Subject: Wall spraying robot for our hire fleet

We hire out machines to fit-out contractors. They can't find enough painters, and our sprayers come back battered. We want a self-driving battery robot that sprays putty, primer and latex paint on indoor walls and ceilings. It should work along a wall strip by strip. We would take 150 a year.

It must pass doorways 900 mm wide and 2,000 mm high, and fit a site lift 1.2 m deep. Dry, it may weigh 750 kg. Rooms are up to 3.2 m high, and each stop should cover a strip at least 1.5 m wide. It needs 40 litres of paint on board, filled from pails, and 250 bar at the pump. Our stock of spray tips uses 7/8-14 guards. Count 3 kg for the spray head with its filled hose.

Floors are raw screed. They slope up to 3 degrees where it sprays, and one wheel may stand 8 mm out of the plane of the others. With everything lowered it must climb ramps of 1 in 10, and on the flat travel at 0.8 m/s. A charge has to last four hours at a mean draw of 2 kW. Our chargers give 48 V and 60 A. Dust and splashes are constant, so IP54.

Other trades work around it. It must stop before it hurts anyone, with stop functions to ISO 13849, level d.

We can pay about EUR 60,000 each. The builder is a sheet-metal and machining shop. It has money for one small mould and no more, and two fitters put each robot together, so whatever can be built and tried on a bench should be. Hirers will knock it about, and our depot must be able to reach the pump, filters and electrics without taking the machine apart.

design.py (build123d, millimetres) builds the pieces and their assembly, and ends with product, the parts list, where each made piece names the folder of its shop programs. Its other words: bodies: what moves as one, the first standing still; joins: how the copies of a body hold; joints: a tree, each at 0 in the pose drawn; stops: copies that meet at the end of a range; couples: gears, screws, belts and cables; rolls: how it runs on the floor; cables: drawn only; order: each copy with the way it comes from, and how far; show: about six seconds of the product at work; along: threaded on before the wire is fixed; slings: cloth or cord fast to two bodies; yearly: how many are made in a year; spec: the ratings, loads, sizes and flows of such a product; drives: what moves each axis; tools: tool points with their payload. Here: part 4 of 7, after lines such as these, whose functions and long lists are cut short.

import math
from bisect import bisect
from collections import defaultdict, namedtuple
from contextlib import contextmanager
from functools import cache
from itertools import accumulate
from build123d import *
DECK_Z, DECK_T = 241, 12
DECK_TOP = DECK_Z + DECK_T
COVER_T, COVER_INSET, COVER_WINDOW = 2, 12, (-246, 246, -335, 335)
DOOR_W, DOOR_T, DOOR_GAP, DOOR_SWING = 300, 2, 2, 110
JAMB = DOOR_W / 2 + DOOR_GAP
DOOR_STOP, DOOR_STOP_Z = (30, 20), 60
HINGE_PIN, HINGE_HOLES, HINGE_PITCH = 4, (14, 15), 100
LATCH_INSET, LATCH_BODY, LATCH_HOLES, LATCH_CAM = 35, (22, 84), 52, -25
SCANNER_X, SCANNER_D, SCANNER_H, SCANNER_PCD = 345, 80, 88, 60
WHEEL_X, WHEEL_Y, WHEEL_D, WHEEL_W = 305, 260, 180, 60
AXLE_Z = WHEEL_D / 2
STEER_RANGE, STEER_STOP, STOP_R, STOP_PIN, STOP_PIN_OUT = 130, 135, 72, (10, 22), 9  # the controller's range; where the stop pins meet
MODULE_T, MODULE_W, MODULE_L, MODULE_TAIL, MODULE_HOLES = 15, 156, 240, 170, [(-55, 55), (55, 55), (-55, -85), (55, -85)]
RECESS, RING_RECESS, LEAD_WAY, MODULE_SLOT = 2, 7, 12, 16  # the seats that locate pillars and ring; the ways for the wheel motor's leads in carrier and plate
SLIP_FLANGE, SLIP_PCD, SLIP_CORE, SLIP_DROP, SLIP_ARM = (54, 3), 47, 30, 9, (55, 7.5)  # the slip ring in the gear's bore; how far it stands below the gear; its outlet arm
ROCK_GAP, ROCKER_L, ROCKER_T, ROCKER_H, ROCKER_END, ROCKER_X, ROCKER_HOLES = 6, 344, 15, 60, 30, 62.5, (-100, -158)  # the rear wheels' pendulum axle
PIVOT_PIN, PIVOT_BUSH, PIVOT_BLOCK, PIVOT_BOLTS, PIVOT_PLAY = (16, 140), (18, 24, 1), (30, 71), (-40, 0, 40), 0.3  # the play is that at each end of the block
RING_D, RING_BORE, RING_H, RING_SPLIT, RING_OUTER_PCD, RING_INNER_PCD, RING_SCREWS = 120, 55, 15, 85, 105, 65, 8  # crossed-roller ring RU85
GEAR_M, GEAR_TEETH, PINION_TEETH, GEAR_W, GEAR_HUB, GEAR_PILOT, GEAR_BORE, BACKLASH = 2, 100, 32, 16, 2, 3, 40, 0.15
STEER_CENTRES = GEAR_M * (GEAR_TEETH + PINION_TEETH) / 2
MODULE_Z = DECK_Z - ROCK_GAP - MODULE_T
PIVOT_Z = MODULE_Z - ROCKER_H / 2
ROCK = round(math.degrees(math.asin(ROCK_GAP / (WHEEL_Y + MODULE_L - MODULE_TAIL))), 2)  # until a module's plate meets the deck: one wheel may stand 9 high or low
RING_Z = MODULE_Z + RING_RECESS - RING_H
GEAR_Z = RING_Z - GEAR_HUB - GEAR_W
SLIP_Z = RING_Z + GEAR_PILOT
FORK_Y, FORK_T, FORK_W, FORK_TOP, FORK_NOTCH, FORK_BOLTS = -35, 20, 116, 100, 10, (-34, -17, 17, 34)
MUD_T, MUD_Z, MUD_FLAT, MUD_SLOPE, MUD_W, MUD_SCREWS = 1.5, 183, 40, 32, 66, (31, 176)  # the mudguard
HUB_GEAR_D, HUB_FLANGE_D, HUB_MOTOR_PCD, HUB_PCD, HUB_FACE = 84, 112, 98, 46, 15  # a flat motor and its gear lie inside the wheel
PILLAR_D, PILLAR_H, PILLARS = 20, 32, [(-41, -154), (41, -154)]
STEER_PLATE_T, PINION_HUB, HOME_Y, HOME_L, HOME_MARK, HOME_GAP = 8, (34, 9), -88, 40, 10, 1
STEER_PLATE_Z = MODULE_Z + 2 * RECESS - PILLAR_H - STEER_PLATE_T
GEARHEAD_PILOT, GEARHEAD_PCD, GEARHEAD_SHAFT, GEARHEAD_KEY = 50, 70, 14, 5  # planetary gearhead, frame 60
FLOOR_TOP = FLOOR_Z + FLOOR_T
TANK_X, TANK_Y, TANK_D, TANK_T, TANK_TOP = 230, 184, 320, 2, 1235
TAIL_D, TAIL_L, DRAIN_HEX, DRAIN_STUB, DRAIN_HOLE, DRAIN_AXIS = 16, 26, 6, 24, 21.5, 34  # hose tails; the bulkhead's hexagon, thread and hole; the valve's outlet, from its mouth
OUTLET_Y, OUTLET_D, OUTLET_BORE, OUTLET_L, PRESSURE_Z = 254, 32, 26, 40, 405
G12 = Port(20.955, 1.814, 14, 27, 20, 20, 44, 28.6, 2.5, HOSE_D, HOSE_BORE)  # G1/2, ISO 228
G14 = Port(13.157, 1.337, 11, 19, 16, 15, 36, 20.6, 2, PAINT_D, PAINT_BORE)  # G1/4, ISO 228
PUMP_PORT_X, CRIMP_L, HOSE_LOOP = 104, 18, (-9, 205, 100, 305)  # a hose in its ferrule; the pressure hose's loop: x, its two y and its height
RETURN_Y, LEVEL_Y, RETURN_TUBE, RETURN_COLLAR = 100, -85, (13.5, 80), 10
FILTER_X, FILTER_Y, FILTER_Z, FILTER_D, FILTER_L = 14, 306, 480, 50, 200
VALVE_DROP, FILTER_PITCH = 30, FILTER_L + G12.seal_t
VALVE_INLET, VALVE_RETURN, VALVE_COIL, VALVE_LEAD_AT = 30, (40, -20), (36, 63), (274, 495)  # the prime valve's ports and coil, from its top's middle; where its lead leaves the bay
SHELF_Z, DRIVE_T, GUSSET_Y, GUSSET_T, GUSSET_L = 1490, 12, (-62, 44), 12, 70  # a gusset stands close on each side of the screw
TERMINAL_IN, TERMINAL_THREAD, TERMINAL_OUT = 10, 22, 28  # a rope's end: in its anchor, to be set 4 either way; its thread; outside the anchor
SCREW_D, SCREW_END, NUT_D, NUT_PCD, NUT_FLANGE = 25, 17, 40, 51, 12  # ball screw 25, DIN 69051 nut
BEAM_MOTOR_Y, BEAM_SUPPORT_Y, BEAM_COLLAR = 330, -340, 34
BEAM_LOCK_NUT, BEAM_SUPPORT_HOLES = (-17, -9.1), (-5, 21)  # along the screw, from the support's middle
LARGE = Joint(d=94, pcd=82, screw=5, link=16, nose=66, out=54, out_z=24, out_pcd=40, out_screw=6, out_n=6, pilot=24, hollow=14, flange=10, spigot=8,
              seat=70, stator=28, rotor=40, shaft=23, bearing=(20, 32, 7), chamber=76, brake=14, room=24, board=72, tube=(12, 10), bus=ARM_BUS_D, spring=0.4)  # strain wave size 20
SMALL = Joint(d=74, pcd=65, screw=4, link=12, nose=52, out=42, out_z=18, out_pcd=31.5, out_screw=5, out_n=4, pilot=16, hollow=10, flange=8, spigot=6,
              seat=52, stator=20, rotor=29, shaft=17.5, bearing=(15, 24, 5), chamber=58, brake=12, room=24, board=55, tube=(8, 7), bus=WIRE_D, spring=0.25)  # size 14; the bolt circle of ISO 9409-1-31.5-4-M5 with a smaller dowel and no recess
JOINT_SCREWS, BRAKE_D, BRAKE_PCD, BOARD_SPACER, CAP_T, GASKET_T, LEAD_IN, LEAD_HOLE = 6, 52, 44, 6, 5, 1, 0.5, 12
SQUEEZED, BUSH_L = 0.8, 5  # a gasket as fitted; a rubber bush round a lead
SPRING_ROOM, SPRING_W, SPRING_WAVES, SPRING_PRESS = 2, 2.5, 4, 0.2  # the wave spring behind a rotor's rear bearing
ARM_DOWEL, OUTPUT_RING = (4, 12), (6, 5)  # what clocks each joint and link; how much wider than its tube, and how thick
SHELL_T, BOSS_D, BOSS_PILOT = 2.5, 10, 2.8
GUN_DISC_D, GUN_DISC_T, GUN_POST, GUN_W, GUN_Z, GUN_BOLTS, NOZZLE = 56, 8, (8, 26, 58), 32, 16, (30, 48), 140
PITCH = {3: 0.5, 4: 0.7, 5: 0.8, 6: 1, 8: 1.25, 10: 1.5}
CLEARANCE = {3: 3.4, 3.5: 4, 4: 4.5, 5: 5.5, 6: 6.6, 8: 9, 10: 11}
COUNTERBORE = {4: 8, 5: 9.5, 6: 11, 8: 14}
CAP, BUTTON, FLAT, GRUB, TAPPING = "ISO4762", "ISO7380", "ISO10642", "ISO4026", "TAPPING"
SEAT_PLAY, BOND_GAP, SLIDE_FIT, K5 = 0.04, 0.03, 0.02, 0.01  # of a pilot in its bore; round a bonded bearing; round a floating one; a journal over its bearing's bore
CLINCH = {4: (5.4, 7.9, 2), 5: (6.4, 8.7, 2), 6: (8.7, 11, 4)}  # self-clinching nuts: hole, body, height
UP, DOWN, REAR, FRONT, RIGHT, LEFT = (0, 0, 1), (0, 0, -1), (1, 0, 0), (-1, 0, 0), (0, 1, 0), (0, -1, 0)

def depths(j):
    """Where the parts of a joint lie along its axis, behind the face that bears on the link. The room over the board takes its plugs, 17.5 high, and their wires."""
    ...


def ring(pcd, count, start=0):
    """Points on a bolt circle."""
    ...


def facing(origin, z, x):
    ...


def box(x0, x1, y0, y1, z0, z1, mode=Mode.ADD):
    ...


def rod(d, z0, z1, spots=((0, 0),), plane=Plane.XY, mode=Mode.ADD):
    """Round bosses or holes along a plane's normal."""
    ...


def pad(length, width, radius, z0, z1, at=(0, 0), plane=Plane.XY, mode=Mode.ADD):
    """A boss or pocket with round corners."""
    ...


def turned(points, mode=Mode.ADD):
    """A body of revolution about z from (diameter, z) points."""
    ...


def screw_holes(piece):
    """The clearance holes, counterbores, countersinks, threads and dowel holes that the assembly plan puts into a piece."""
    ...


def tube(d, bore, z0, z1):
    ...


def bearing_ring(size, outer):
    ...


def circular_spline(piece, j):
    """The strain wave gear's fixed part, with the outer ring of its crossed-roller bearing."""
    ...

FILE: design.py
def flexspline(piece, j):
    """The gear's cup and output flange, whose hub seats the rotor's front bearing and the guard tube."""
    z, (_, bearing, width), tube_d, step_z = depths(j), j.bearing, j.tube[0] + SEAT_PLAY, j.out_z - BUSH_L
    with BuildPart() as p:
        turned([(j.out - 2, z.gear), (j.out, z.gear), (j.out, j.out_z), (j.pilot, j.out_z), (j.pilot, j.out_z + 2.5), (j.pilot - 1, j.out_z + 3), (j.hollow, j.out_z + 3),
                (j.hollow, step_z), (j.tube[1], step_z), (j.tube[1], z.tube_seat), (tube_d, z.tube_seat), (tube_d, width + 1), (bearing - 4, width + 1), (bearing - 4, width),
                (bearing + BOND_GAP, width), (bearing + BOND_GAP, LEAD_IN), (bearing + 2 * LEAD_IN, 0), (j.out - 2, 0)])
        screw_holes(piece)
    return p.part


def wave_generator(j):
    """Its hub reaches the front bearing's inner ring, so that its thrust has a shoulder both ways."""
    bore = j.bearing[0] - 0.02
    with BuildPart() as p:
        turned([(bore, depths(j).gear), (j.out - 2.1, depths(j).gear), (j.out - 2.1, -j.flange), (j.shaft, -j.flange), (j.shaft, 0), (bore, 0)])
    return p.part


def wave_spring(j):
    """It stands on z = 0, and its crests press on the bearing's outer ring."""
    outside, rise, count = j.bearing[1] - 0.5, SPRING_ROOM + SPRING_PRESS - j.spring, 8 * SPRING_WAVES
    heights = [rise * math.sin(math.pi * SPRING_WAVES * k / count) ** 2 for k in range(count)]
    with BuildPart() as p:
        with BuildLine(mode=Mode.PRIVATE):
            rims = [Spline(*[(x, y, z) for (x, y), z in zip(ring(d, count), heights)], periodic=True).edge() for d in (outside, outside - 2 * SPRING_W)]
        add(Solid.extrude(Face.make_surface_from_curves(*rims), (0, 0, j.spring)))
    return p.part


def stator(j):
    return tube(j.seat - 0.04, j.rotor + 1, depths(j).stator, depths(j).stator + j.stator)


def rotor(j):
    return tube(j.rotor, j.shaft + 0.04, depths(j).stator + 4, depths(j).stator + j.stator - 4)


def brake(piece, j):
    face = depths(j).bulkhead
    with BuildPart() as p:
        turned([(34.2, face), (BRAKE_D, face), (BRAKE_D, face - j.brake), (j.bearing[0] + 4, face - j.brake), (j.bearing[0] + 4, face - 7.1), (34.2, face - 7.1)])
        screw_holes(piece)
    return p.part


def brake_disc(j):
    return tube(34, j.bearing[0] - 1 + SEAT_PLAY, depths(j).bulkhead - 7, depths(j).bulkhead - 1)


def encoder_ring(j):
    return tube(j.bearing[0] + 4, j.bearing[0] - 2 + SEAT_PLAY, depths(j).board + 2, depths(j).board + 5)


def output_ring(j):
    return tube(j.tube[0] + OUTPUT_RING[0], j.tube[0] + SEAT_PLAY, depths(j).tube_end, depths(j).tube_end + OUTPUT_RING[1])


@cache
def make_large_circular_spline():
    return circular_spline("Large circular spline", LARGE)


@cache
def make_large_flexspline():
    return flexspline("Large flexspline", LARGE)


@cache
def make_large_wave_generator():
    return wave_generator(LARGE)


@cache
def make_large_stator():
    return stator(LARGE)


@cache
def make_large_rotor():
    return rotor(LARGE)


@cache
def make_large_brake():
    return brake("Large brake", LARGE)


@cache
def make_large_brake_disc():
    return brake_disc(LARGE)


@cache
def make_large_encoder_ring():
    return encoder_ring(LARGE)


@cache
def make_large_output_ring():
    return output_ring(LARGE)


@cache
def make_large_rotor_bearing():
    return bearing_ring(LARGE.bearing, True)


@cache
def make_large_rotor_bearing_inner():
    return bearing_ring(LARGE.bearing, False)


@cache
def make_large_wave_spring():
    return wave_spring(LARGE)


@cache
def make_small_circular_spline():
    return circular_spline("Small circular spline", SMALL)


@cache
def make_small_flexspline():
    return flexspline("Small flexspline", SMALL)


@cache
def make_small_wave_generator():
    return wave_generator(SMALL)


@cache
def make_small_stator():
    return stator(SMALL)


@cache
def make_small_rotor():
    return rotor(SMALL)


@cache
def make_small_brake():
    return brake("Small brake", SMALL)


@cache
def make_small_brake_disc():
    return brake_disc(SMALL)


@cache
def make_small_encoder_ring():
    return encoder_ring(SMALL)


@cache
def make_small_output_ring():
    return output_ring(SMALL)


@cache
def make_small_rotor_bearing():
    return bearing_ring(SMALL.bearing, True)


@cache
def make_small_rotor_bearing_inner():
    return bearing_ring(SMALL.bearing, False)


@cache
def make_small_wave_spring():
    return wave_spring(SMALL)


@cache
def make_spray_gun():
    with BuildPart() as p:
        pad(GUN_W, GUN_W, 3, GUN_Z, GUN_Z + 62)
        turned([(0, 78), (20, 78), (20, 92), (28, 92), (28, 106), (22, 108), (22, NOZZLE - 14), (0, NOZZLE - 14)])
        rod(16, 0, 40, [(0, 62)], Plane.XZ)  # hose inlet
        rod(9, -12, 26, [(0, 117)], Plane.YZ)  # the reversible tip and its flag
        box(22, 26, -5, 5, 104, 122)
        with BuildSketch(Plane.YZ):  # the guard's two wings
            Polygon((-10, 120), (10, 120), (24, 152), (20, 154), (6, NOZZLE - 12), (-6, NOZZLE - 12), (-20, 154), (-24, 152), align=None)
        extrude(amount=7, both=True)
        screw_holes("Spray gun")
    return p.part


# ================================================================ the pieces
S235, S355, DC01, GALVANISED, C45, FREE_CUTTING = "mild steel S235", "structural steel S355", "steel DC01", "galvanised steel DX51D", "steel C45", "free-cutting steel 11SMnPb30"
STAINLESS, AL6061, AL5052, PA12, NBR, FR4 = "stainless steel 304", "aluminium 6061-T6", "aluminium 5052-H32", "PA12", "rubber NBR", "FR4"
BLUE, NAVY, INDIGO, GREY, LIGHT_PAINT = "#35a7df paint", "#262c40 paint", "#3a4578 paint", "#66696f paint", "#c9cacb paint"
ZINC, BLACKENED, BRIGHT, SILVER, CHROME, COPPER = "zinc steel", "blackened steel", "stainless steel", "aluminium", "chrome", "copper"
BLACK, GREY_PLASTIC, LIGHT_GREY, BEIGE, SIGHT_BLUE = "black plastic", "#5c5d60 plastic", "#c9cacb plastic", "#c9b294 plastic", "#7cc0ea plastic"
RED, YELLOW, GREEN, LAMP_GREEN, RUBBER, TREAD = "#d02a20 plastic", "#e8c020 plastic", "#1c6b35 plastic", "#55d0a0 plastic", "black rubber", "#b9b5ac rubber"
ROPE, HOSE, WHIP, POWER, SIGNAL, PLUS = "steel", "#c9b294 rubber", "#d8d6d0 rubber", "black rubber", "#77797c rubber", "#c0281e rubber"


def made(folder, material, finish):
    return {"folder": folder, "material": material, "finish": finish}


def bought(name, material, finish, grams):
    return {"bought": name, "material": material, "finish": finish, "grams": grams}


def male(d, pitch, z0, z1):
    return {"male": True, "d": d, "pitch": pitch, "from": [0, 0, z0], "to": [0, 0, z1]}


def female(d, pitch, z0, z1):
    return {**male(d, pitch, z0, z1), "male": False}


pieces = {
    "Deck": made("deck", S235, BLUE),
    "Front deck cover": made("front_deck_cover", DC01, GREY),
    "Rear deck cover": made("rear_deck_cover", DC01, GREY),
    "Cross web": made("cross_web", S235, NAVY),
    "Jack pad": made("jack_pad", S235, NAVY),
    "Battery tray": made("battery_tray", S235, NAVY),
    "Plinth": made("plinth", S235, NAVY),
    "Plinth lid": made("plinth_lid", DC01, NAVY),
    "Right skirt corner": made("right_skirt_corner", DC01, NAVY),
    "Left skirt corner": made("left_skirt_corner", DC01, NAVY),
    "Front skirt": made("front_skirt", DC01, NAVY),
    "Door sill": made("door_sill", DC01, NAVY),
    "Base door": made("base_door", DC01, NAVY),
    "Door stop": made("door_stop", DC01, NAVY),
    "Module plate": made("module_plate", S355, ZINC),
    "Rocker bar": made("rocker_bar", S235, ZINC),
    "Pivot block": made("pivot_block", S235, ZINC),
    "Steering gear": made("steering_gear", C45, BLACKENED),
    "Steering pinion": made("steering_pinion", C45, BLACKENED),
    "Wheel carrier": made("wheel_carrier", S235, ZINC),
    "Mudguard": made("mudguard", GALVANISED, ZINC),
    "Steering plate": made("steering_plate", S235, ZINC),
    "Pillar": made("pillar", FREE_CUTTING, ZINC),
    "Cabinet floor": made("cabinet_floor", S235, BLUE),
    "Cabinet shell": made("cabinet_shell", DC01, BLUE),
    "Partition": made("partition", DC01, BLUE),
    "Side guard": made("side_guard", DC01, NAVY),
    "Bay wall": made("bay_wall", DC01, BLUE),
    "Bay front": made("bay_front", DC01, BLUE),
    "Tank post": made("tank_post", S235, BLUE),
    "Front panel": made("front_panel", DC01, BLUE),
    "Roof": made("roof", DC01, BLUE),
    "Service panel": made("service_panel", DC01, BLUE),
    "Lower panel": made("lower_panel", DC01, BLUE),
    "Filter box": made("filter_box", "ABS V0", BLACK),
    "Fan bracket": made("fan_bracket", DC01, BLUE),
    "Service gasket": made("service_gasket", NBR, RUBBER),
    "Lower gasket": made("lower_gasket", NBR, RUBBER),
    "Socket pocket": made("socket_pocket", DC01, NAVY),
    "Control door": made("control_door", DC01, BLUE),
    "Door frame": made("door_frame", DC01, BLUE),
    "Console": made("console", DC01, BLUE),
    "Mounting plate": made("mounting_plate", GALVANISED, ZINC),
    "IO board": made("io_board", FR4, GREEN),
    "Tank bottom": made("tank_bottom", STAINLESS, BRIGHT),
    "Tank outlet": made("tank_outlet", STAINLESS, BRIGHT),
    "Tank shell": made("tank_shell", STAINLESS, INDIGO),
    "Tank rim": made("tank_rim", STAINLESS, BRIGHT),
    "Tank lid": made("tank_lid", STAINLESS, BRIGHT),
    "Tank hatch": made("tank_hatch", STAINLESS, BRIGHT),
    "Stirrer hood": made("stirrer_hood", STAINLESS, BLUE),
    "Hood wall": made("hood_wall", STAINLESS, BLUE),
    "Stirrer shaft": made("stirrer_shaft", STAINLESS, BRIGHT),
    "Paddle": made("paddle", STAINLESS, BRIGHT),
    "Filter plate": made("filter_plate", S235, BLUE),
    "Mast foot": made("mast_foot", S235, BLUE),
    "Right mast channel": made("right_mast_channel", S235, BLUE),
    "Left mast channel": made("left_mast_channel", S235, BLUE),
    "Mast tie": made("mast_tie", S235, BLUE),
    "Gusset": made("gusset", S235, BLUE),
    "Drive shelf": made("drive_shelf", C45, ZINC),
    "Right outer column": made("right_outer_column", AL6061, BLUE),
    "Left outer column": made("left_outer_column", AL6061, BLUE),
    "Right inner column": made("right_inner_column", AL6061, BLUE),
    "Left inner column": made("left_inner_column", AL6061, BLUE),
    "Outer head plate": made("outer_head_plate", AL6061, SILVER),
    "Inner head plate": made("inner_head_plate", AL6061, SILVER),
    "Outer tie": made("outer_tie", AL6061, SILVER),
    "Inner tie": made("inner_tie", AL6061, SILVER),
    "Outer foot plate": made("outer_foot_plate", S235, ZINC),
    "Cheek": made("cheek", AL5052, SILVER),
    "Guide shim": made("guide_shim", STAINLESS, BRIGHT),
    "Inner top plate": made("inner_top_plate", AL6061, SILVER),
    "Inner bottom plate": made("inner_bottom_plate", AL6061, SILVER),
    "Outrigger": made("outrigger", AL6061, SILVER),
    "Nut bracket": made("nut_bracket", AL6061, SILVER),
    "Screw foot": made("screw_foot", AL6061, SILVER),
    "Belt guard": made("belt_guard", PA12, LIGHT_GREY),
    "Rope anchor": made("rope_anchor", AL6061, SILVER),
    "Carriage plate": made("carriage_plate", AL6061, SILVER),
    "Fixed beam": made("fixed_beam", AL6061, SILVER),
    "Middle beam": made("middle_beam", AL6061, SILVER),
    "Outer beam": made("outer_beam", AL6061, SILVER),
    "Arm plate": made("arm_plate", AL6061, SILVER),
    "Beam nut bracket": made("beam_nut_bracket", AL6061, SILVER),
    "Shield": made("shield", AL5052, SILVER),
    "Chain gantry": made("chain_gantry", AL5052, SILVER),
    "Beam chain shoe": made("beam_chain_shoe", AL5052, SILVER),
    "Arm chain shoe": made("arm_chain_shoe", AL5052, SILVER),
    "Large joint housing": made("large_joint_housing", AL6061, SILVER),
    "Large rotor shaft": made("large_rotor_shaft", C45, BLACKENED),
    "Large guard tube": made("large_guard_tube", STAINLESS, BRIGHT),
    "Large joint cap": made("large_joint_cap", AL6061, SILVER),
    "Large joint gasket": made("large_joint_gasket", NBR, RUBBER),
    "Large joint board": made("large_joint_board", FR4, GREEN),
    "Small joint housing": made("small_joint_housing", AL6061, SILVER),
    "Small rotor shaft": made("small_rotor_shaft", C45, BLACKENED),
    "Small guard tube": made("small_guard_tube", STAINLESS, BRIGHT),
    "Small joint cap": made("small_joint_cap", AL6061, SILVER),
    "Small joint gasket": made("small_joint_gasket", NBR, RUBBER),
    "Small joint board": made("small_joint_board", FR4, GREEN),
    "Root bracket": made("root_bracket", AL6061, SILVER),
    "Upper arm": made("upper_arm", AL6061, LIGHT_PAINT),
    "Forearm": made("forearm", AL6061, LIGHT_PAINT),
    "Wrist mount": made("wrist_mount", AL6061, LIGHT_PAINT),
    "Hand plate": made("hand_plate", AL6061, LIGHT_PAINT),
    "Roll mount": made("roll_mount", AL6061, LIGHT_PAINT),
    "Gun bracket": made("gun_bracket", AL6061, SILVER),
    "Upper arm shell": made("upper_arm_shell", PA12, LIGHT_GREY),
    "Forearm shell": made("forearm_shell", PA12, LIGHT_GREY),
    "Hand shell": made("hand_shell", PA12, LIGHT_GREY),
    "Upper arm cover": made("upper_arm_cover", PA12, LIGHT_GREY),
    "Forearm cover": made("forearm_cover", PA12, LIGHT_GREY),
    "Battery": bought("lithium iron phosphate battery 48 V 173 Ah, 15 cells, IP65, with protection board and thermistors", "steel", GREY, 75000),
    "Wheel driver": bought("two-axis servo driver 48 V 2 x 25 A, potted, IP67, CAN, with brake output, two-channel safe stop (SS1, STO) and encoder outputs", "aluminium", BLACK, 450),
    "Sensor hub": bought("M12 distribution box 24 V, six ports, IP67", "plastic", YELLOW, 110),
    "Scanner": bought("safety laser scanner 24 V 4 W, 275 degrees, two fields with two switching outputs each", "plastic", LIGHT_GREY, 670),
    "Flank radar": bought("safety radar sensor 24 V 2 W, 100 degrees, IP67, two fields with two switching outputs each", "plastic", BLACK, 110),
    "Bumper": bought("safety edge 24 V, hollow rubber profile 20 x 25 with adhesive back", "rubber", RUBBER, 240),
    "Module spacer": bought("spacer 9 x 20 x 6", "steel", ZINC, 12),
    "Pivot bush": bought("flanged plain bush 16 x 18 x 16, PTFE-lined bronze", "bronze", COPPER, 8),
    "Hinge leaf": bought("butt hinge 50 x 44 with 110 degree stop", "stainless steel", BRIGHT, 18),
    "Hinge flap": bought("butt hinge 50 x 44 with 110 degree stop", "stainless steel", BRIGHT, 14),
    "Latch": bought("swing-handle cam latch 120 x 28 with detent", "zinc", CHROME, 150),
    "Latch cam": bought("swing-handle cam latch 120 x 28 with detent", "steel", ZINC, 25),
    "Latch tongue": bought("swing-handle cam latch 120 x 28 with detent", "steel", ZINC, 18),
    "Pull": bought("pull handle 56", "aluminium", CHROME, 15),
    "Slewing ring": bought("crossed-roller bearing RU85, sealed", "steel", BRIGHT, 620),
    "Slewing inner ring": bought("crossed-roller bearing RU85, sealed", "steel", BRIGHT, 360),
    "Slip ring": bought("flanged slip ring 40, 48 V, three ways of 15 A and eight of 2 A, IP65", "aluminium", BLACK, 70),
    "Slip ring core": bought("flanged slip ring 40, 48 V, three ways of 15 A and eight of 2 A, IP65", "aluminium", SILVER, 90),
    "Wheel motor": bought("hub drive: flat frameless motor 48 V 400 W, IP65, with brake, safety encoder and planetary gearbox 30:1", "steel", BLACK, 3300),
    "Wheel motor flange": bought("hub drive: flat frameless motor 48 V 400 W, IP65, with brake, safety encoder and planetary gearbox 30:1", "steel", BRIGHT, 330),
    "Wheel": bought("wheel 180 x 60, polyurethane tread on a cast hub", "polyurethane", TREAD, 2600),
    "Steering motor": bought("flat servo motor 48 V 200 W, IP65, with absolute encoder and planetary gearbox 50:1", "steel", BLACK, 1900),
    "Steering motor shaft": bought("flat servo motor 48 V 200 W, IP65, with absolute encoder and planetary gearbox 50:1", "steel", BRIGHT, 90),
    "Stirrer motor": bought("brushless gear motor 24 V 90 W, planetary gearbox 50:1, with built-in driver that limits it to 8 A", "steel", BRIGHT, 1900),
    "Stirrer motor shaft": bought("brushless gear motor 24 V 90 W, planetary gearbox 50:1, with built-in driver that limits it to 8 A", "steel", BRIGHT, 75),
    "Home switch": {**bought("inductive proximity switch M8 24 V, 2 mm on all metals", "brass", CHROME, 12), "threads": [male(8, 1, 0, -HOME_L)]},
    "Switch nut": {"bought": "ISO4035 M8x1"},
    "Hatch switch": {**bought("inductive safety switch M12 24 V, two switching outputs", "stainless steel", BRIGHT, 25), "threads": [male(12, 1, 0, -HOME_L)]},
    "Mast switch": {**bought("inductive safety switch M12 24 V, 4 mm on all metals, two switching outputs", "stainless steel", BRIGHT, 28), "threads": [male(12, 1, 0, -HOME_L)]},
    "Hatch switch nut": {"bought": "ISO4035 M12x1"},
    "Computer": bought("fanless industrial computer 24 V 45 W with CAN and Wi-Fi", "aluminium", BLACK, 2200),
    "Servo drive": bought("servo drive 48 V 30 A, 90 A peak, CAN, with brake output and safe torque off", "aluminium", BLACK, 1000),
    "Pump drive": bought("motor drive 48 V 80 A with pressure control and safe torque off", "aluminium", BLACK, 3000),
    "Converter": bought("DC-DC converter 48 V to 24 V 480 W", "aluminium", SILVER, 900),
    "Contactor": bought("DC contactor 48 V 200 A, coil 24 V", "plastic", BLACK, 350),
    "Stop contactor": bought("DC contactor 48 V, three poles of 20 A and a force-guided break contact, coil 24 V", "plastic", GREY_PLASTIC, 220),
    "Main fuse": bought("fuse 125 A 80 V in its holder", "plastic", BLACK, 140),
    "Branch fuse": bought("fuse 15 A 80 V in its holder", "plastic", BLACK, 35),
    "Charge fuse": bought("fuse 63 A 80 V in its holder", "plastic", BLACK, 50),
    "Precharge unit": bought("precharge resistor 22 ohm 50 W with relay, coil 24 V", "aluminium", SILVER, 130),
    "Brake chopper": bought("brake chopper 48 V, on at 57 V, with its 2 ohm resistor, 1.6 kW peak", "aluminium", BLACK, 650),
    "Top hat rail": bought("DIN rail 35 x 7.5 x 280", "steel", ZINC, 95),
    "Safety relay": bought("configurable safety relay 24 V, 32 inputs, speed monitor for four encoders, instant and delayed outputs 2 A, CAN, clip for DIN rail", "plastic", YELLOW, 520),
    "Terminal block": bought("fused distribution terminal block 48 V 125 A, clip for DIN rail", "plastic", GREY_PLASTIC, 300),
    "Plate spacer": bought("spacer 5.5 x 14 x 14", "steel", ZINC, 14),
    "Board spacer": bought("spacer 3.4 x 6 x 6", "brass", CHROME, 1),
    "Conduit": bought("PVC conduit 25 x 100", "PVC", GREY_PLASTIC, 10),
    "Battery lead seal": bought("sealing grommet 30 for 2 x 11, IP65", "rubber", RUBBER, 6),
    "Wheel lead seal": bought("sealing grommet 30 for 12 and 2 x 8, IP65", "rubber", RUBBER, 6),
    "Hub lead seal": bought("sealing grommet 30 for 12 and 8, IP65", "rubber", RUBBER, 7),
    "Pump lead grommet": bought("three-hole grommet 32", "rubber", RUBBER, 5),
    "Hose grommet": bought("grommet 32 for 20", "rubber", RUBBER, 5),
    "Roof grommet": bought("four-hole grommet 20", "rubber", RUBBER, 2.5),
    "Small grommet": bought("grommet 10 for 4", "rubber", RUBBER, 0.8),

    "Large lead bush": bought("rubber bush 12 for 8", "rubber", RUBBER, 0.4),
    "Small lead bush": bought("rubber bush 12 for 4", "rubber", RUBBER, 0.6),
    "Large shaft bush": bought("rubber bush 14 for 8", "rubber", RUBBER, 0.7),
    "Small shaft bush": bought("rubber bush 10 for 4", "rubber", RUBBER, 0.4),
    "Door seal": bought("self-adhesive hollow EPDM seal 8 x 9.5", "EPDM rubber", RUBBER, 45),
    "Slot grommet": bought("eight-hole cable entry grommet 54 x 26, IP65", "rubber", RUBBER, 8),
    "Right slot grommet": bought("three-hole cable entry grommet 54 x 26, IP65", "rubber", RUBBER, 9),
    "Fan": bought("fan 92 x 38, 24 V 12 W, IP55, with plug", "plastic", BLACK, 190),
    "Filter mat": bought("filter mat G3, 10 thick", "foam", LIGHT_GREY, 8),
    "Clinch nut M4": {"bought": "CLINCH M4"},
    "Clinch nut M5": {"bought": "CLINCH M5"},
    "Clinch nut M6": {"bought": "CLINCH M6"},
    "Nut": {"bought": "ISO4032 M5"},
    "Nut M4": {"bought": "ISO4032 M4"},
    "Nut M6": {"bought": "ISO4032 M6"},
    "Button": {**bought("push button 22 mm, 24 V, IP65", "stainless steel", BRIGHT, 35), "threads": [male(22, 1, 0, -12)]},
    "Stop button": {**bought("emergency stop button 22 mm, two break contacts 24 V", "plastic", RED, 40), "threads": [male(22, 1, 0, -12)]},
    "Main switch": {**bought("rotary selector switch 22 mm, 24 V", "plastic", RED, 45), "threads": [male(22, 1, 0, -12)]},
    "Lamp": {**bought("signal lamp 24 V 2 W, 22 mm", "plastic", LAMP_GREEN, 60), "threads": [male(22, 1, 0, -12)]},
    "Antenna": {**bought("Wi-Fi puck antenna 2.4 and 5 GHz, M22 stud, IP67, with coaxial lead and SMA plug", "plastic", BLACK, 45), "threads": [male(22, 1, 0, -12)]},
    "Level sensor": {**bought("ultrasonic level sensor M22, 24 V", "plastic", BLACK, 45), "threads": [male(22, 1, 0, -12)]},
    "Panel nut": {**bought("lock nut M22 x 1", "brass", CHROME, 8), "threads": [female(22, 1, 0, -4)]},
    "Charging socket": bought("charging socket 48 V 60 A with pilot contact and cap", "plastic", BLACK, 80),
    "Isolator": bought("flange-mounted battery isolator switch 48 V 200 A", "plastic", BLACK, 170),
    "Camera": bought("depth camera and radio unit 24 V 8 W in its housing", "plastic", GREY_PLASTIC, 900),
    "Sounder": bought("warning sounder 24 V 3 W, CAN, IP65, with gasket", "plastic", BLACK, 150),
    "Hose drum": bought("hose spool 220 x 72", "PP", BLACK, 290),
    "Hose coil": bought("airless hose 3/8 inch, 25 MPa, earthed, four turns", "rubber", BEIGE, 520),
    "Pump": {**bought("electric airless piston pump 48 V 2.5 kW, 25 MPa, 5 L/min, IP54, with pressure sensor", "steel", GREY, 36000),
             "threads": [{**male(G12.d, G12.pitch, 0, 0), **{end: [PUMP_PORT_X - TANK_X - x, OUTLET_Y - TANK_Y, PRESSURE_Z - FLOOR_TOP] for end, x in (("from", 0), ("to", G12.thread))}}]},
    "Suction sleeve": bought("suction hose 32 x 42, 90 long", "NBR rubber", RUBBER, 65),
    "Sleeve clip": bought("worm-drive hose clip 32 to 50, DIN 3017", "stainless steel", BRIGHT, 20),
    "Strainer": bought("intake strainer 26 mm, stainless mesh, drop-in", "stainless steel", BRIGHT, 45),
    "Sight glass": bought("level sight strip, clear rigid PVC", "PVC", SIGHT_BLUE, 53),
    "Sight gasket": bought("bed of elastic silicone adhesive, 2 thick", "silicone", LIGHT_GREY, 26),
    "Drain nipple": bought("weld nipple with hose tail 16", "stainless steel", BRIGHT, 52),
    "Drain hose": bought("braided hose 16 x 22, 260 long", "NBR rubber", WHIP, 55),
    "Drain clip": bought("worm-drive hose clip 16 to 27, DIN 3017", "stainless steel", BRIGHT, 16),
    "Drain bulkhead": {**bought("bulkhead fitting G1/2 with hose tail 16", "stainless steel", BRIGHT, 80), "threads": [male(G12.d, G12.pitch, 0, DRAIN_STUB)]},
    "Bulkhead nut": {**bought("lock nut G1/2", "stainless steel", BRIGHT, 14), "threads": [female(G12.d, G12.pitch, 0, DRAIN_HEX)]},
    "Drain valve": {**bought("angle ball valve G1/2 with hose tail 16 and wing handle", "stainless steel", BRIGHT, 260), "threads": [female(G12.d, G12.pitch, 0, G12.thread)]},
    "Bonded seal": bought("bonded seal G1/2, stainless ring with an FKM lip, 40 MPa", "stainless steel", BRIGHT, 5),
    "Return seal": bought("bonded seal G1/4, stainless ring with an FKM lip, 40 MPa", "stainless steel", BRIGHT, 3),
    "Filter": {**bought("high-pressure line filter G1/2, 25 MPa", "stainless steel", BRIGHT, 1900), "threads": [male(G12.d, G12.pitch, FILTER_L, FILTER_L + G12.thread), female(G12.d, G12.pitch, 0, G12.thread + 2)]},
    "Prime valve": {**bought("prime and relief valve G1/2 with return G1/4, 25 MPa, 24 V, open without power", "stainless steel", BRIGHT, 1300),
                    "threads": [male(G12.d, G12.pitch, 0, G12.thread),
                                {**male(G12.d, G12.pitch, 0, 0), "from": [0, -VALVE_INLET, -VALVE_DROP], "to": [0, -VALVE_INLET - G12.thread, -VALVE_DROP]},
                                {**male(G14.d, G14.pitch, 0, 0), "from": [0, *VALVE_RETURN], "to": [0, VALVE_RETURN[0], VALVE_RETURN[1] + G14.thread]}]},
    "Hose union": {**bought("swivel hose union G1/2, 25 MPa", "stainless steel", BRIGHT, 85), "threads": [female(G12.d, G12.pitch, 0, G12.thread + 2)]},
    "Pressure hose": bought("airless hose 3/8 inch, 25 MPa, earthed, 500 long", "rubber", HOSE, 110),
    "Return union": {**bought("swivel hose union G1/4, 25 MPa", "stainless steel", BRIGHT, 40), "threads": [female(G14.d, G14.pitch, 0, G14.thread + 2)]},
    "Return nipple": {**bought("weld nipple G1/4 x 100", "stainless steel", BRIGHT, 90), "threads": [male(G14.d, G14.pitch, RETURN_COLLAR, RETURN_COLLAR + G14.thread)]},
    "Return hose": bought("airless hose 1/4 inch, 25 MPa, earthed, 1035 long", "rubber", "#3f6fb5 rubber", 110),
    "Return clip": bought("P-clip 11 for M6", "stainless steel", BRIGHT, 5),
    "Filter clamp": bought("pipe clamp half 50", "PP", BLACK, 45),
    "Inclinometer": bought("two-axis safety inclinometer 24 V, CAN, two switching outputs", "aluminium", BLACK, 110),
    "Junction box": bought("junction box IP65 with plugs for 48 V, 24 V and CAN", "aluminium", GREY, 550),
    "Mast rail": bought("linear guide HGH20CA", "steel", BRIGHT, 2600),
    "Carriage rail": bought("linear guide HGH20CA", "steel", BRIGHT, 2900),
    "Mast block": bought("linear guide HGH20CA", "steel", BRIGHT, 300),
    "Beam rail": bought("linear guide HGH15CA", "steel", BRIGHT, 1000),
    "Beam block": bought("linear guide HGH15CA", "steel", BRIGHT, 180),
    "Buffer": bought("end buffer 16 x 30 x 18, polyurethane on a steel sleeve", "polyurethane", BLACK, 12),
    "Mast buffer": bought("end buffer 24 x 36 x 24, polyurethane on a steel sleeve", "polyurethane", BLACK, 30),
    "Screw brake": bought("permanent-magnet safety brake 24 V 9 Nm, closed without power", "steel", BLACKENED, 620),
    "Screw brake hub": bought("permanent-magnet safety brake 24 V 9 Nm, closed without power", "steel", BRIGHT, 120),
    "Column screw": {**bought("ball screw 25 x 10 with nut", "steel", BRIGHT, 4400), "threads": [male(SCREW_END, 1, 0, DRIVE_T + 1)]},
    "Column nut": bought("ball screw 25 x 10 with nut", "steel", BRIGHT, 450),
    "Carriage screw": {**bought("ball screw 25 x 20 with nut", "steel", BRIGHT, 4900), "threads": [male(SCREW_END, 1, 0, DRIVE_T + 1)]},
    "Carriage nut": bought("ball screw 25 x 20 with nut", "steel", BRIGHT, 450),
    "Screw support": bought("support unit FK17, paired angular-contact bearings", "steel", BLACKENED, 700),
    "Screw support sleeve": {**bought("support unit FK17, paired angular-contact bearings", "steel", BRIGHT, 130), "threads": [female(SCREW_END, 1, DRIVE_T + 1, 0)]},
    "Foot bearing": {"bought": "BEARING 6003"},
    "Foot bearing inner": {"bought": "BEARING 6003"},
    "Lift motor": bought("brake servo motor 48 V 1 kW, 3.2 Nm, with absolute encoder", "steel", BLACK, 3700),
    "Lift motor shaft": bought("brake servo motor 48 V 1 kW, 3.2 Nm, with absolute encoder", "steel", BRIGHT, 180),
    "Motor pulley": bought("timing pulley HTD 5M, 22 teeth, for a 25 mm belt", "steel", BLACKENED, 130),
    "Screw pulley": bought("timing pulley HTD 5M, 44 teeth, for a 25 mm belt", "aluminium", SILVER, 270),
    "Belt": bought("toothed belt HTD 370-5M-25, high-power grade", "rubber", RUBBER, 34),
    "Rope terminal": {**bought("swaged terminal for 3 mm wire rope with a swivelling stud M5", "stainless steel", BRIGHT, 6), "threads": [male(5, 0.8, TERMINAL_THREAD - TERMINAL_IN, -TERMINAL_IN)]},
    "Lift sheave": bought("rope sheave 64 with ball bearing", "steel", ZINC, 290),
    "Lift sheave sleeve": bought("rope sheave 64 with ball bearing", "steel", BRIGHT, 9),
    "Beam sheave": bought("rope sheave 50 with ball bearing", "steel", ZINC, 170),
    "Beam sheave sleeve": bought("rope sheave 50 with ball bearing", "steel", BRIGHT, 7),
    "Beam screw": {**bought("ball screw 16 x 10 with nut", "steel", BRIGHT, 1000), "threads": [male(10, 1, *(BEAM_SUPPORT_Y + z for z in BEAM_LOCK_NUT[::-1]))]},
    "Beam nut": bought("ball screw 16 x 10 with nut", "steel", BRIGHT, 220),
    "Beam motor": bought("brake servo motor 48 V 400 W with absolute encoder and right-angle gearbox 2:1", "steel", BLACK, 2600),
    "Beam motor sleeve": bought("brake servo motor 48 V 400 W with absolute encoder and right-angle gearbox 2:1", "steel", BRIGHT, 75),
    "Beam support": bought("fixed-side support unit for a 10 journal, paired angular-contact bearings and lock nut", "steel", BLACKENED, 340),
    "Beam support sleeve": {**bought("fixed-side support unit for a 10 journal, paired angular-contact bearings and lock nut", "steel", BRIGHT, 28), "threads": [female(10, 1, *BEAM_LOCK_NUT)]},
    "Hose coupling": bought("hose coupling 5/16 to 1/4 inch, 25 MPa, with foot", "stainless steel", BRIGHT, 70),
    "Mast chain": {**bought("drag chain 35 x 80, R65, with divider", "PA6", BLACK, 2600), "flexible": True},  # 1.2 kg a metre; the smaller chains 0.9 and 0.4
    "Carriage chain": {**bought("drag chain 35 x 80, R65, with divider", "PA6", BLACK, 1600), "flexible": True},
    "Beam chain": {**bought("drag chain 30 x 60, R100, with divider", "PA6", BLACK, 900), "flexible": True},
    "Arm chain": {**bought("drag chain 20 x 27, R60, with divider", "PA6", BLACK, 210), "flexible": True},
    "Large circular spline": bought("strain wave gear size 20, 100:1, with crossed-roller bearing and lip seal", "steel", BRIGHT, 600),
    "Large flexspline": bought("strain wave gear size 20, 100:1, with crossed-roller bearing and lip seal", "steel", BRIGHT, 370),
    "Large wave generator": bought("strain wave gear size 20, 100:1, with crossed-roller bearing and lip seal", "steel", BRIGHT, 100),
    "Large stator": bought("frameless motor 48 V 200 W, 0.8 Nm", "steel", COPPER, 400),
    "Large rotor": bought("frameless motor 48 V 200 W, 0.8 Nm", "steel", BLACKENED, 120),
    "Large brake": bought("spring-applied brake 24 V 1 Nm", "steel", BLACKENED, 140),
    "Large brake disc": bought("spring-applied brake 24 V 1 Nm", "steel", BRIGHT, 28),
    "Large encoder ring": bought("reflective encoder ring, bore 18, track radius 11, with index", "stainless steel", BRIGHT, 5),
    "Large output ring": bought("magnetic encoder ring, two poles, NdFeB N40SH, bore 12", "NdFeB", BRIGHT, 5),
    "Large rotor bearing": {"bought": "BEARING 6804"},
    "Large rotor bearing inner": {"bought": "BEARING 6804"},
    "Large wave spring": {**bought("wave spring washer 26.5 x 31.5 x 0.4, free height 3.2, 120 N at 2", "spring steel", BRIGHT, 0.7), "flexible": True},
    "Small circular spline": bought("strain wave gear size 14, 100:1, with crossed-roller bearing and lip seal", "steel", BRIGHT, 310),
    "Small flexspline": bought("strain wave gear size 14, 100:1, with crossed-roller bearing and lip seal", "steel", BRIGHT, 160),
    "Small wave generator": bought("strain wave gear size 14, 100:1, with crossed-roller bearing and lip seal", "steel", BRIGHT, 45),
    "Small stator": bought("frameless motor 48 V 80 W, 0.25 Nm", "steel", COPPER, 170),
    "Small rotor": bought("frameless motor 48 V 80 W, 0.25 Nm", "steel", BLACKENED, 38),
    "Small brake": bought("spring-applied brake 24 V 0.4 Nm", "steel", BLACKENED, 120),
    "Small brake disc": bought("spring-applied brake 24 V 0.4 Nm", "steel", BRIGHT, 28),
    "Small encoder ring": bought("reflective encoder ring, bore 13, track radius 8.5, with index", "stainless steel", BRIGHT, 4),
    "Small output ring": bought("magnetic encoder ring, two poles, NdFeB N40SH, bore 8", "NdFeB", BRIGHT, 4),
    "Small rotor bearing": {"bought": "BEARING 6802"},
    "Small rotor bearing inner": {"bought": "BEARING 6802"},
    "Small wave spring": {**bought("wave spring washer 18.5 x 23.5 x 0.25, free height 2.9, 65 N at 2", "spring steel", BRIGHT, 0.3), "flexible": True},
    "Spray gun": bought("automatic airless spray gun 25 MPa, solenoid 24 V 32 W, with reversible tip and 7/8-14 guard", "stainless steel", LIGHT_PAINT, 650),
}

# ================================================================ assembly plan: where each copy lies, what holds it, and in which order it goes in
# Screws in the drives, the wheel modules and all that moves go in with medium threadlocker.
ScrewHole = namedtuple("ScrewHole", "at profile thread pitch reamed")
places, holes, bodies = defaultdict(list), defaultdict(dict), defaultdict(list, frame=[])
located, body_of, step_of, steps = {}, {}, {}, [[]]
joins, joints, couples, drives, stops, slings, wheels = [], [], [], [], [], [], []
SCREW_NAMES = {CAP: "Cap screw", BUTTON: "Button screw", FLAT: "Countersunk screw", GRUB: "Set screw", TAPPING: "Tapping screw"}


def point(frame, *xyz):
    return [round(v, 3) for v in (frame * Pos(*xyz)).position]


def along(frame, way):
    return [round(v, 5) for v in (frame * Pos(*way)).position - frame.position]


def copy(piece, body, at):
    places[piece].append(at)
    name = f"{piece}-{len(places[piece])}"
    located[name], body_of[name] = at, body
    bodies[body].append(name)
    return name


def step(names, way, travel):
    steps[-1].append({"put": names, "from": list(way), "travel": travel} if steps[-1] else {"put": names})
    step_of.update({name: (steps[-1], steps[-1][-1]) for name in names})


def approach(name, move):
    """Adds the move by which a copy gets to where its last, straight way in begins."""
    entry = step_of[name][1]
    entry["path"] = [[round(v * entry["travel"], 3) for v in entry.pop("from")], move]
    del entry["travel"]


def put(piece, body, at, way=UP, travel=150):
    """One copy in a step of its own; way is the direction that it comes from."""
    step([name := copy(piece, body, at)], way, travel)
    return name


def put_unit(at, way, travel, *parts):
    """The fixed and the moving parts of one bought unit, as (piece, body), in one step."""
    step(names := [copy(piece, body, at) for piece, body in parts], way, travel)
    return names


@contextmanager
def group(name, way=UP, travel=200, lift=0):
    """What is put inside is built aside, and then goes in as one; lift: it is carried in that far above its place."""
    steps.append([])
    yield
    inner = steps.pop()
    steps[-1].append({"group": name, "steps": inner})
    step(["@" + name], way, travel)
    if lift:
        steps[-1][-1] = {"put": ["@" + name], "path": [[0, 0, lift], [travel * v for v in way]]}


def press_nuts(d, seats, into):
    """Clinch nuts go into their sheet as soon as that is put."""
    order, at = step_of[into]
    names = [copy(f"Clinch nut M{d}", body_of[into], seat_ * Rot(180, 0, 0)) for seat_ in seats]
    order.insert(next(k for k, entry in enumerate(order) if entry is at) + 1, {"put": names, "from": along(seats[0], DOWN), "travel": 3})
    joins.extend([nut, into, "press"] for nut in names)


def weld(piece, *others):
    joins.extend([piece, other, "weld"] for other in others)


def hole(name, at, profile, thread=0, pitch=0, reamed=False):
    """Notes a hole in the piece of a copy; at: the hole's place in the product, profile: (diameter, z) from its mouth down."""
    piece, own = name.rpartition("-")[0], located[name].inverse() * at
    key = (*(round(v, 1) + 0 for v in (*point(own, 0, 0, 0), *along(own, UP))), profile[0][0])
    if key not in holes[piece]:
        holes[piece][key] = ScrewHole(own, [(0, profile[0][1]), *profile, (0, profile[-1][1])][:len(profile) + 1 + (profile[-1][0] > 0)], thread, pitch, reamed)
        if thread and "bought" in pieces[piece]:
            pieces[piece].setdefault("threads", []).append({"male": False, "d": thread, "pitch": pitch, "from": point(own, 0, 0, 0), "to": point(own, 0, 0, profile[1][1])})


def blind_thread(name, face, d, end):
    core, pitch = round(d - PITCH[d], 1), PITCH[d]
    hole(name, face, [(d, 1), (d, end), (core, end), (core, end - 2 * pitch), (0, end - 2 * pitch - 0.3 * core)], d, pitch)


def screws(kind, d, length, frame, spots, way, through, grip, into, sink=0, blind=False, clinch=0, nuts=False, out=None, wet=False, clear=0):
    """Screws at spots of the frame, their heads toward way, through pieces that are grip thick together, into a thread.

    sink: the depth of a counterbore; blind: the thread ends inside its piece; clinch: the thickness of a sheet that gets a clinch nut behind it;
    nuts: they go right through into nuts; out: the way by which they reach the mouth of their hole; wet: they are stainless;
    clear: the hole of a bought part that has a size of its own.
    """
    piece = f"{SCREW_NAMES[kind]} {'' if kind == TAPPING else 'M'}{d}x{length}"
    pieces.setdefault(piece, {"bought": f"{kind} {'' if kind == TAPPING else 'M'}{d}x{length}"}).update({"material": STAINLESS} if wet else {})
    seats = [frame * Location(Plane(origin=spot, z_dir=way)) for spot in spots]
    clear, pitch, tip = clear or CLEARANCE[d], PITCH.get(d, 0), grip - sink - length
    if clinch:
        press_nuts(d, [at * Pos(0, 0, -grip - clinch) for at in seats], into)
    for at in seats:
        for name in through:
            mouth = [(clear, 0.5)]
            if sink and name == through[0]:
                mouth = [(COUNTERBORE[d], 0.5), (COUNTERBORE[d], -sink), (clear, -sink)]
            elif kind == FLAT and name == through[0]:
                mouth = [(2.24 * d, 0.5), (2.24 * d, 0), (clear, (clear - 2.24 * d) / 2)]
            if "Board" not in name.title() and "sleeve" not in name:
                hole(name, at, [*mouth, (clear, -grip - 0.5 * (name != into))])
        face = at * Pos(0, 0, -grip)
        if nuts:
            continue
        if clinch:
            hole(into, face, [(CLINCH[d][0], 0.5), (CLINCH[d][0], -clinch - 0.5)])
        elif kind == TAPPING:
            hole(into, face, [(BOSS_PILOT, 0.5), (BOSS_PILOT, tip - 2)])
        elif "bought" in pieces[into.rpartition("-")[0]]:
            hole(into, face, [(d, 1), (d, tip - 2 * pitch)], d, pitch)
        elif blind:
            blind_thread(into, face, d, tip - 2 * pitch)
        else:
            hole(into, face, [(d, 1), (d, tip - 11)], d, pitch)
    step(names := [copy(piece, body_of[into], at * Pos(0, 0, -sink)) for at in seats], along(seats[0], UP), length + sink + 2)
    if out:
        approach(names[0], along(frame, out))
    if nuts:
        step([copy("Nut" if d == 5 else f"Nut M{d}", body_of[into], at * Pos(0, 0, -grip) * Rot(180, 0, 0)) for at in seats], along(seats[0], DOWN), length - grip + 0.5)


def reamed_hole(name, at, d, depth):
    hole(name, at, [(d, 1), (d, -depth)], reamed=True)


def dowels(d, length, seats, into, depth, hole_depth):
    """Dowels, pressed depth deep into reamed holes whose mouths lie at the seats."""
    pieces[piece := f"Dowel {d}x{length}"] = {"bought": f"ISO2338 {d}x{length}"}
    for at in seats:
        reamed_hole(into, at, d, hole_depth)
    step(names := [copy(piece, body_of[into], at * Pos(0, 0, -depth)) for at in seats], along(seats[0], UP), depth + 2)
    joins.extend([name, into, "press"] for name in names)
    return names


def flat(spots, z=0):
    return [(x, y, z) for x, y in spots]


def joint(name, kind, on, moves, frame, axis, span=None, **more):
    joints.append({"name": name, "type": kind, "on": on, "moves": moves, "at": point(frame, 0, 0, 0), "axis": along(frame, axis), **({"range": list(span)} if span else {}), **more})


def drive(name, by, rated, peak, speed, brake=True):
    drives.append({"joint": name, "by": list(by), "rated": rated, "peak": peak, "speed": speed, "brake": brake})


def fit_unit_box(piece, at, height, into, clinch=0):
    name = put(piece, body_of[into], at, along(at, UP), 30)
    screws(BUTTON, 5, 8 if clinch else 10, at, [(0, side * (height / 2 + 9), 2) for side in (-1, 1)], UP, [name], 2, into, clinch=clinch)
    return name


def fit_panel_part(piece, body, at, t):
    name = put(piece, body, at, along(at, UP), 40)
    put("Panel nut", body, at * Pos(0, 0, -t), along(at, DOWN), 30)
    return name


def fit_grommet(piece, at, into):
    joins.append([put(piece, body_of[into], at, along(at, UP), 6), into, "press"])


def fit_switch(at, into, start, t, piece="Home switch", nut="Switch nut", d=8):
    """A proximity switch, screwed in to its gap through a wall that begins start behind its face, and locked."""
    put(piece, body_of[into], at, along(at, DOWN), HOME_L + 5)
    put(nut, body_of[into], at * Pos(0, 0, -start - t) * Rot(180, 0, 0), along(at, DOWN), HOME_L - start - t + 1)
    hole(into, at * Pos(0, 0, -start), [(d, 1), (d, -12)], d, 1)


def fit_latches(door, at, heights):
    latches = []
    for height in heights:
        place = at * Pos(0, DOOR_W / 2 - LATCH_INSET, height)
        latches.append(put("Latch", body_of[door], place, along(at, REAR), 30))
        screws(BUTTON, 4, 6, place, [(-DOOR_T, 0, side * LATCH_HOLES) for side in (-1, 1)], FRONT, [door], DOOR_T, latches[-1])
    return latches


def fit_door_stop(at, post):
    weld(post, stop := put("Door stop", "frame", at * facing((-DOOR_T, JAMB + 3, DOOR_STOP_Z), FRONT, RIGHT), along(at, FRONT), 10))
    return stop


def hang_door(door, at, jamb, hinge_pitch, latches, stop, cam_piece="Latch cam"):
    """Hangs a door whose frame has x outward and y toward the latch."""
    name, (y, z) = body_of[door], HINGE_HOLES
    for side in (-1, 1):
        place = at * Pos(0, -DOOR_W / 2 - DOOR_GAP / 2, side * hinge_pitch / 2)
        leaf, flap = put_unit(place, along(at, REAR), 30, ("Hinge leaf", "frame"), ("Hinge flap", name))
        screws(BUTTON, 4, 8, place, [(2.5, -y, -z), (2.5, -y, z)], REAR, [leaf], 2.5, jamb, clinch=DOOR_T)
        screws(BUTTON, 4, 8, place, [(2.5, y, -z), (2.5, y, z)], REAR, [flap], 2.5, door, clinch=DOOR_T)
    cams = {}
    for k, latch in enumerate(latches, 1):
        place, cam_body = located[latch], f"{name} latch {k}"
        cam = put(cam_piece, cam_body, place * Pos(0, 0, LATCH_CAM), along(at, FRONT), 16)
        joint(cam_body, "hinge", name, cam_body, place * Pos(-6, 0, LATCH_CAM), FRONT, (0, 90), holds_by=[latch, cam])
        cams[cam_body] = 90
    joints.insert(len(joints) - len(cams), {"name": name, "type": "hinge", "on": "frame", "moves": name, "at": point(at, HINGE_PIN, -DOOR_W / 2 - DOOR_GAP / 2, hinge_pitch / 2),
                                            "axis": along(at, DOWN), "range": [0, DOOR_SWING], "after": cams})
    stops.extend([{"joint": name, "at": 0, "between": [door, stop]}, {"joint": name, "at": DOOR_SWING, "between": [flap, leaf]}])


def plan_wheel(name, at, on, way, travel):
    """A wheel module, built aside; returns its plate."""
    steer, pinion_body, wheel_body = f"{name} steering", f"{name} pinion", f"{name} wheel"
    hub, axle = at * facing((0, FORK_Y - FORK_T, AXLE_Z), RIGHT, FRONT), at * facing((0, 0, AXLE_Z), RIGHT, FRONT)
    motor_at, (pin, pin_l) = at * Pos(0, -STEER_CENTRES, STEER_PLATE_Z), STOP_PIN
    apart = STEER_STOP + 2 * math.degrees(math.asin(pin / 2 / STOP_R))
    with group(f"{name} module", way, travel):
        plate = put("Module plate", on, at * Pos(0, 0, MODULE_Z))
        dowels(pin, pin_l, [at * Rot(0, 0, side * apart) * facing((0, STOP_R, MODULE_Z), DOWN, REAR) for side in (-1, 1)], plate, MODULE_T, MODULE_T + 1)
        outer, inner = put_unit(at * Pos(0, 0, RING_Z), DOWN, 30, ("Slewing ring", on), ("Slewing inner ring", steer))
        screws(CAP, 5, 16, at, flat(ring(RING_OUTER_PCD, RING_SCREWS, 180 / RING_SCREWS), RING_Z), DOWN, [outer], RING_H, plate, sink=5.5)
        with group(f"{name} carrier", DOWN, 30):
            gear = put("Steering gear", steer, at * Pos(0, 0, GEAR_Z))
            dowels(pin, pin_l, [at * Pos(0, STOP_R, GEAR_Z + GEAR_W)], gear, pin_l - STOP_PIN_OUT, GEAR_W + 1)
            carrier = put("Wheel carrier", steer, hub, DOWN, 30)
            screws(CAP, 8, 20, at, [(x, FORK_Y - FORK_T / 2, GEAR_Z + GEAR_W) for x in FORK_BOLTS], UP, [gear], GEAR_W, carrier, sink=8.5, blind=True)
        screws(CAP, 5, 30, at, flat(ring(RING_INNER_PCD, RING_SCREWS, 180 / RING_SCREWS), GEAR_Z), DOWN, [gear], GEAR_W + GEAR_HUB, inner)
        slip_ring, _ = put_unit(at * Pos(0, 0, SLIP_Z), UP, 60, ("Slip ring", steer), ("Slip ring core", on))
        screws(CAP, 3, 8, at, flat(ring(SLIP_PCD, 3, 90), SLIP_Z + SLIP_FLANGE[1]), UP, [slip_ring], SLIP_FLANGE[1], gear, blind=True)
        guard = put("Mudguard", steer, at * Pos(0, FORK_Y, MUD_Z), DOWN, 30)
        screws(BUTTON, 4, 10, at, [(side * MUD_SCREWS[0], FORK_Y + MUD_T, MUD_SCREWS[1]) for side in (-1, 1)], RIGHT, [guard], MUD_T, carrier, blind=True)
        motor, flange = put_unit(hub, along(hub, DOWN), 90, ("Wheel motor", steer), ("Wheel motor flange", wheel_body))
        screws(CAP, 6, 20, hub, flat(ring(HUB_MOTOR_PCD, 4, 45), -8), DOWN, [motor], 8, carrier)
        wheel = put("Wheel", wheel_body, axle, along(axle, UP), 70)
        screws(CAP, 6, 16, axle, flat(ring(HUB_PCD, 4), HUB_FACE + 8), UP, [wheel], 8, flange)
        with group(f"{name} steering drive", along(at, LEFT), 120, lift=-RECESS - 1):
            bracket = put("Steering plate", on, motor_at)
            case = put("Steering motor", on, motor_at, DOWN, 60)
            turn = motor_at * Rot(0, 0, 180 / PINION_TEETH)
            steps[-1][-1]["put"].append(shaft := copy("Steering motor shaft", pinion_body, turn))
            screws(FLAT, 5, 16, motor_at, flat(ring(GEARHEAD_PCD, 4, 45), STEER_PLATE_T), UP, [bracket], STEER_PLATE_T, case)
            pinion = put("Steering pinion", pinion_body, turn * Pos(0, 0, GEAR_Z - STEER_PLATE_Z), UP, 50)
            screws(GRUB, 5, 8, located[pinion], [(17, 0, GEAR_W + PINION_HUB[1] / 2)], REAR, [], 0, pinion)
            fit_switch(at * Pos(0, HOME_Y, GEAR_Z - HOME_GAP), bracket, GEAR_Z - HOME_GAP - STEER_PLATE_Z - STEER_PLATE_T, STEER_PLATE_T)
            step([copy("Pillar", on, at * Pos(x, y, MODULE_Z + RECESS - PILLAR_H)) for x, y in PILLARS], UP, 10)
        screws(CAP, 8, 50, at, flat(PILLARS, STEER_PLATE_Z), DOWN, [bracket], STEER_PLATE_T - RECESS + PILLAR_H, plate)
        if on == "frame":
            step([copy("Module spacer", on, at * Pos(x, y, MODULE_Z + MODULE_T)) for x, y in MODULE_HOLES], UP, 10)
    joint(steer, "hinge", on, steer, at * Pos(0, 0, RING_Z), UP, (-STEER_RANGE, STEER_RANGE))
    joint(pinion_body, "hinge", on, pinion_body, motor_at, UP)
    joint(wheel_body, "hinge", steer, wheel_body, Pos(axle.position), LEFT)
    couples.append({"follows": pinion_body, "drive": steer, "ratio": -GEAR_TEETH / PINION_TEETH, "between": [pinion, gear]})
    drive(steer, (case, shaft), 85, 200, 115, False)
    drive(wheel_body, (motor, flange), 34, 95, 600)
    wheels.append([wheel_body, wheel])
    return plate


def module_at(end, side):
    return Pos(end * WHEEL_X, side * WHEEL_Y, 0) * Rot(0, 0, 90 - 90 * side)


def plan_rear_axle(block, deck):
    """Both rear modules on two bars that rock on a pin, so that all four wheels bear on an uneven floor."""
    body, pivot, (d, length), plates = "rear axle", facing((WHEEL_X, 0, PIVOT_Z), REAR, RIGHT), PIVOT_PIN, {}
    joint(body, "hinge", "frame", body, pivot, UP, (-ROCK, ROCK), holds_by="load")
    with group(body, DOWN, 260):
        step(bars := [copy("Rocker bar", body, pivot * Pos(0, 0, end * ROCKER_X)) for end in (-1, 1)], UP, 30)
        for end, bar in zip((-1, 1), bars):
            at = located[bar] * facing((0, 0, -end * ROCKER_T / 2), (0, 0, -end), REAR)
            joins.append([put("Pivot bush", body, at, along(at, UP), ROCKER_T + 2), bar, "press"])
        reamed_hole(bars[0], located[bars[0]] * Pos(0, 0, ROCKER_T / 2), PIVOT_BUSH[0], ROCKER_T + 1)
        for name, side in (("rear left", -1), ("rear right", 1)):
            plates[side] = plan_wheel(name, at := module_at(1, side), body, UP, 230)
            for end, bar in zip((-1, 1), bars):
                screws(FLAT, 8, 30, at, [(end * side * ROCKER_X, y, MODULE_Z + MODULE_T) for y in ROCKER_HOLES], UP, [plates[side]], MODULE_T, bar, blind=True)
    pieces[pin := f"Dowel {d}x{length}"] = {"bought": f"ISO2338 {d}x{length}"}
    put(pin, "frame", pivot * Pos(0, 0, -length / 2), REAR, length + 5)
    reamed_hole(block, pivot * Pos(0, 0, length / 2), d, length)
    screws(GRUB, 8, 12, pivot, [(0, -d / 2 - 12, 0)], LEFT, [], 0, block)
    stops.extend({"joint": body, "at": side * ROCK, "between": [plate, deck]} for side, plate in plates.items())


def fit_scanner(x, deck, cover):
    at = Pos(x, 0, DECK_TOP + COVER_T)
    screws(CAP, 5, 20, at, flat(ring(SCANNER_PCD, 3), -DECK_T - COVER_T), DOWN, [deck, cover], DECK_T + COVER_T, put("Scanner", "frame", at, UP, 30))
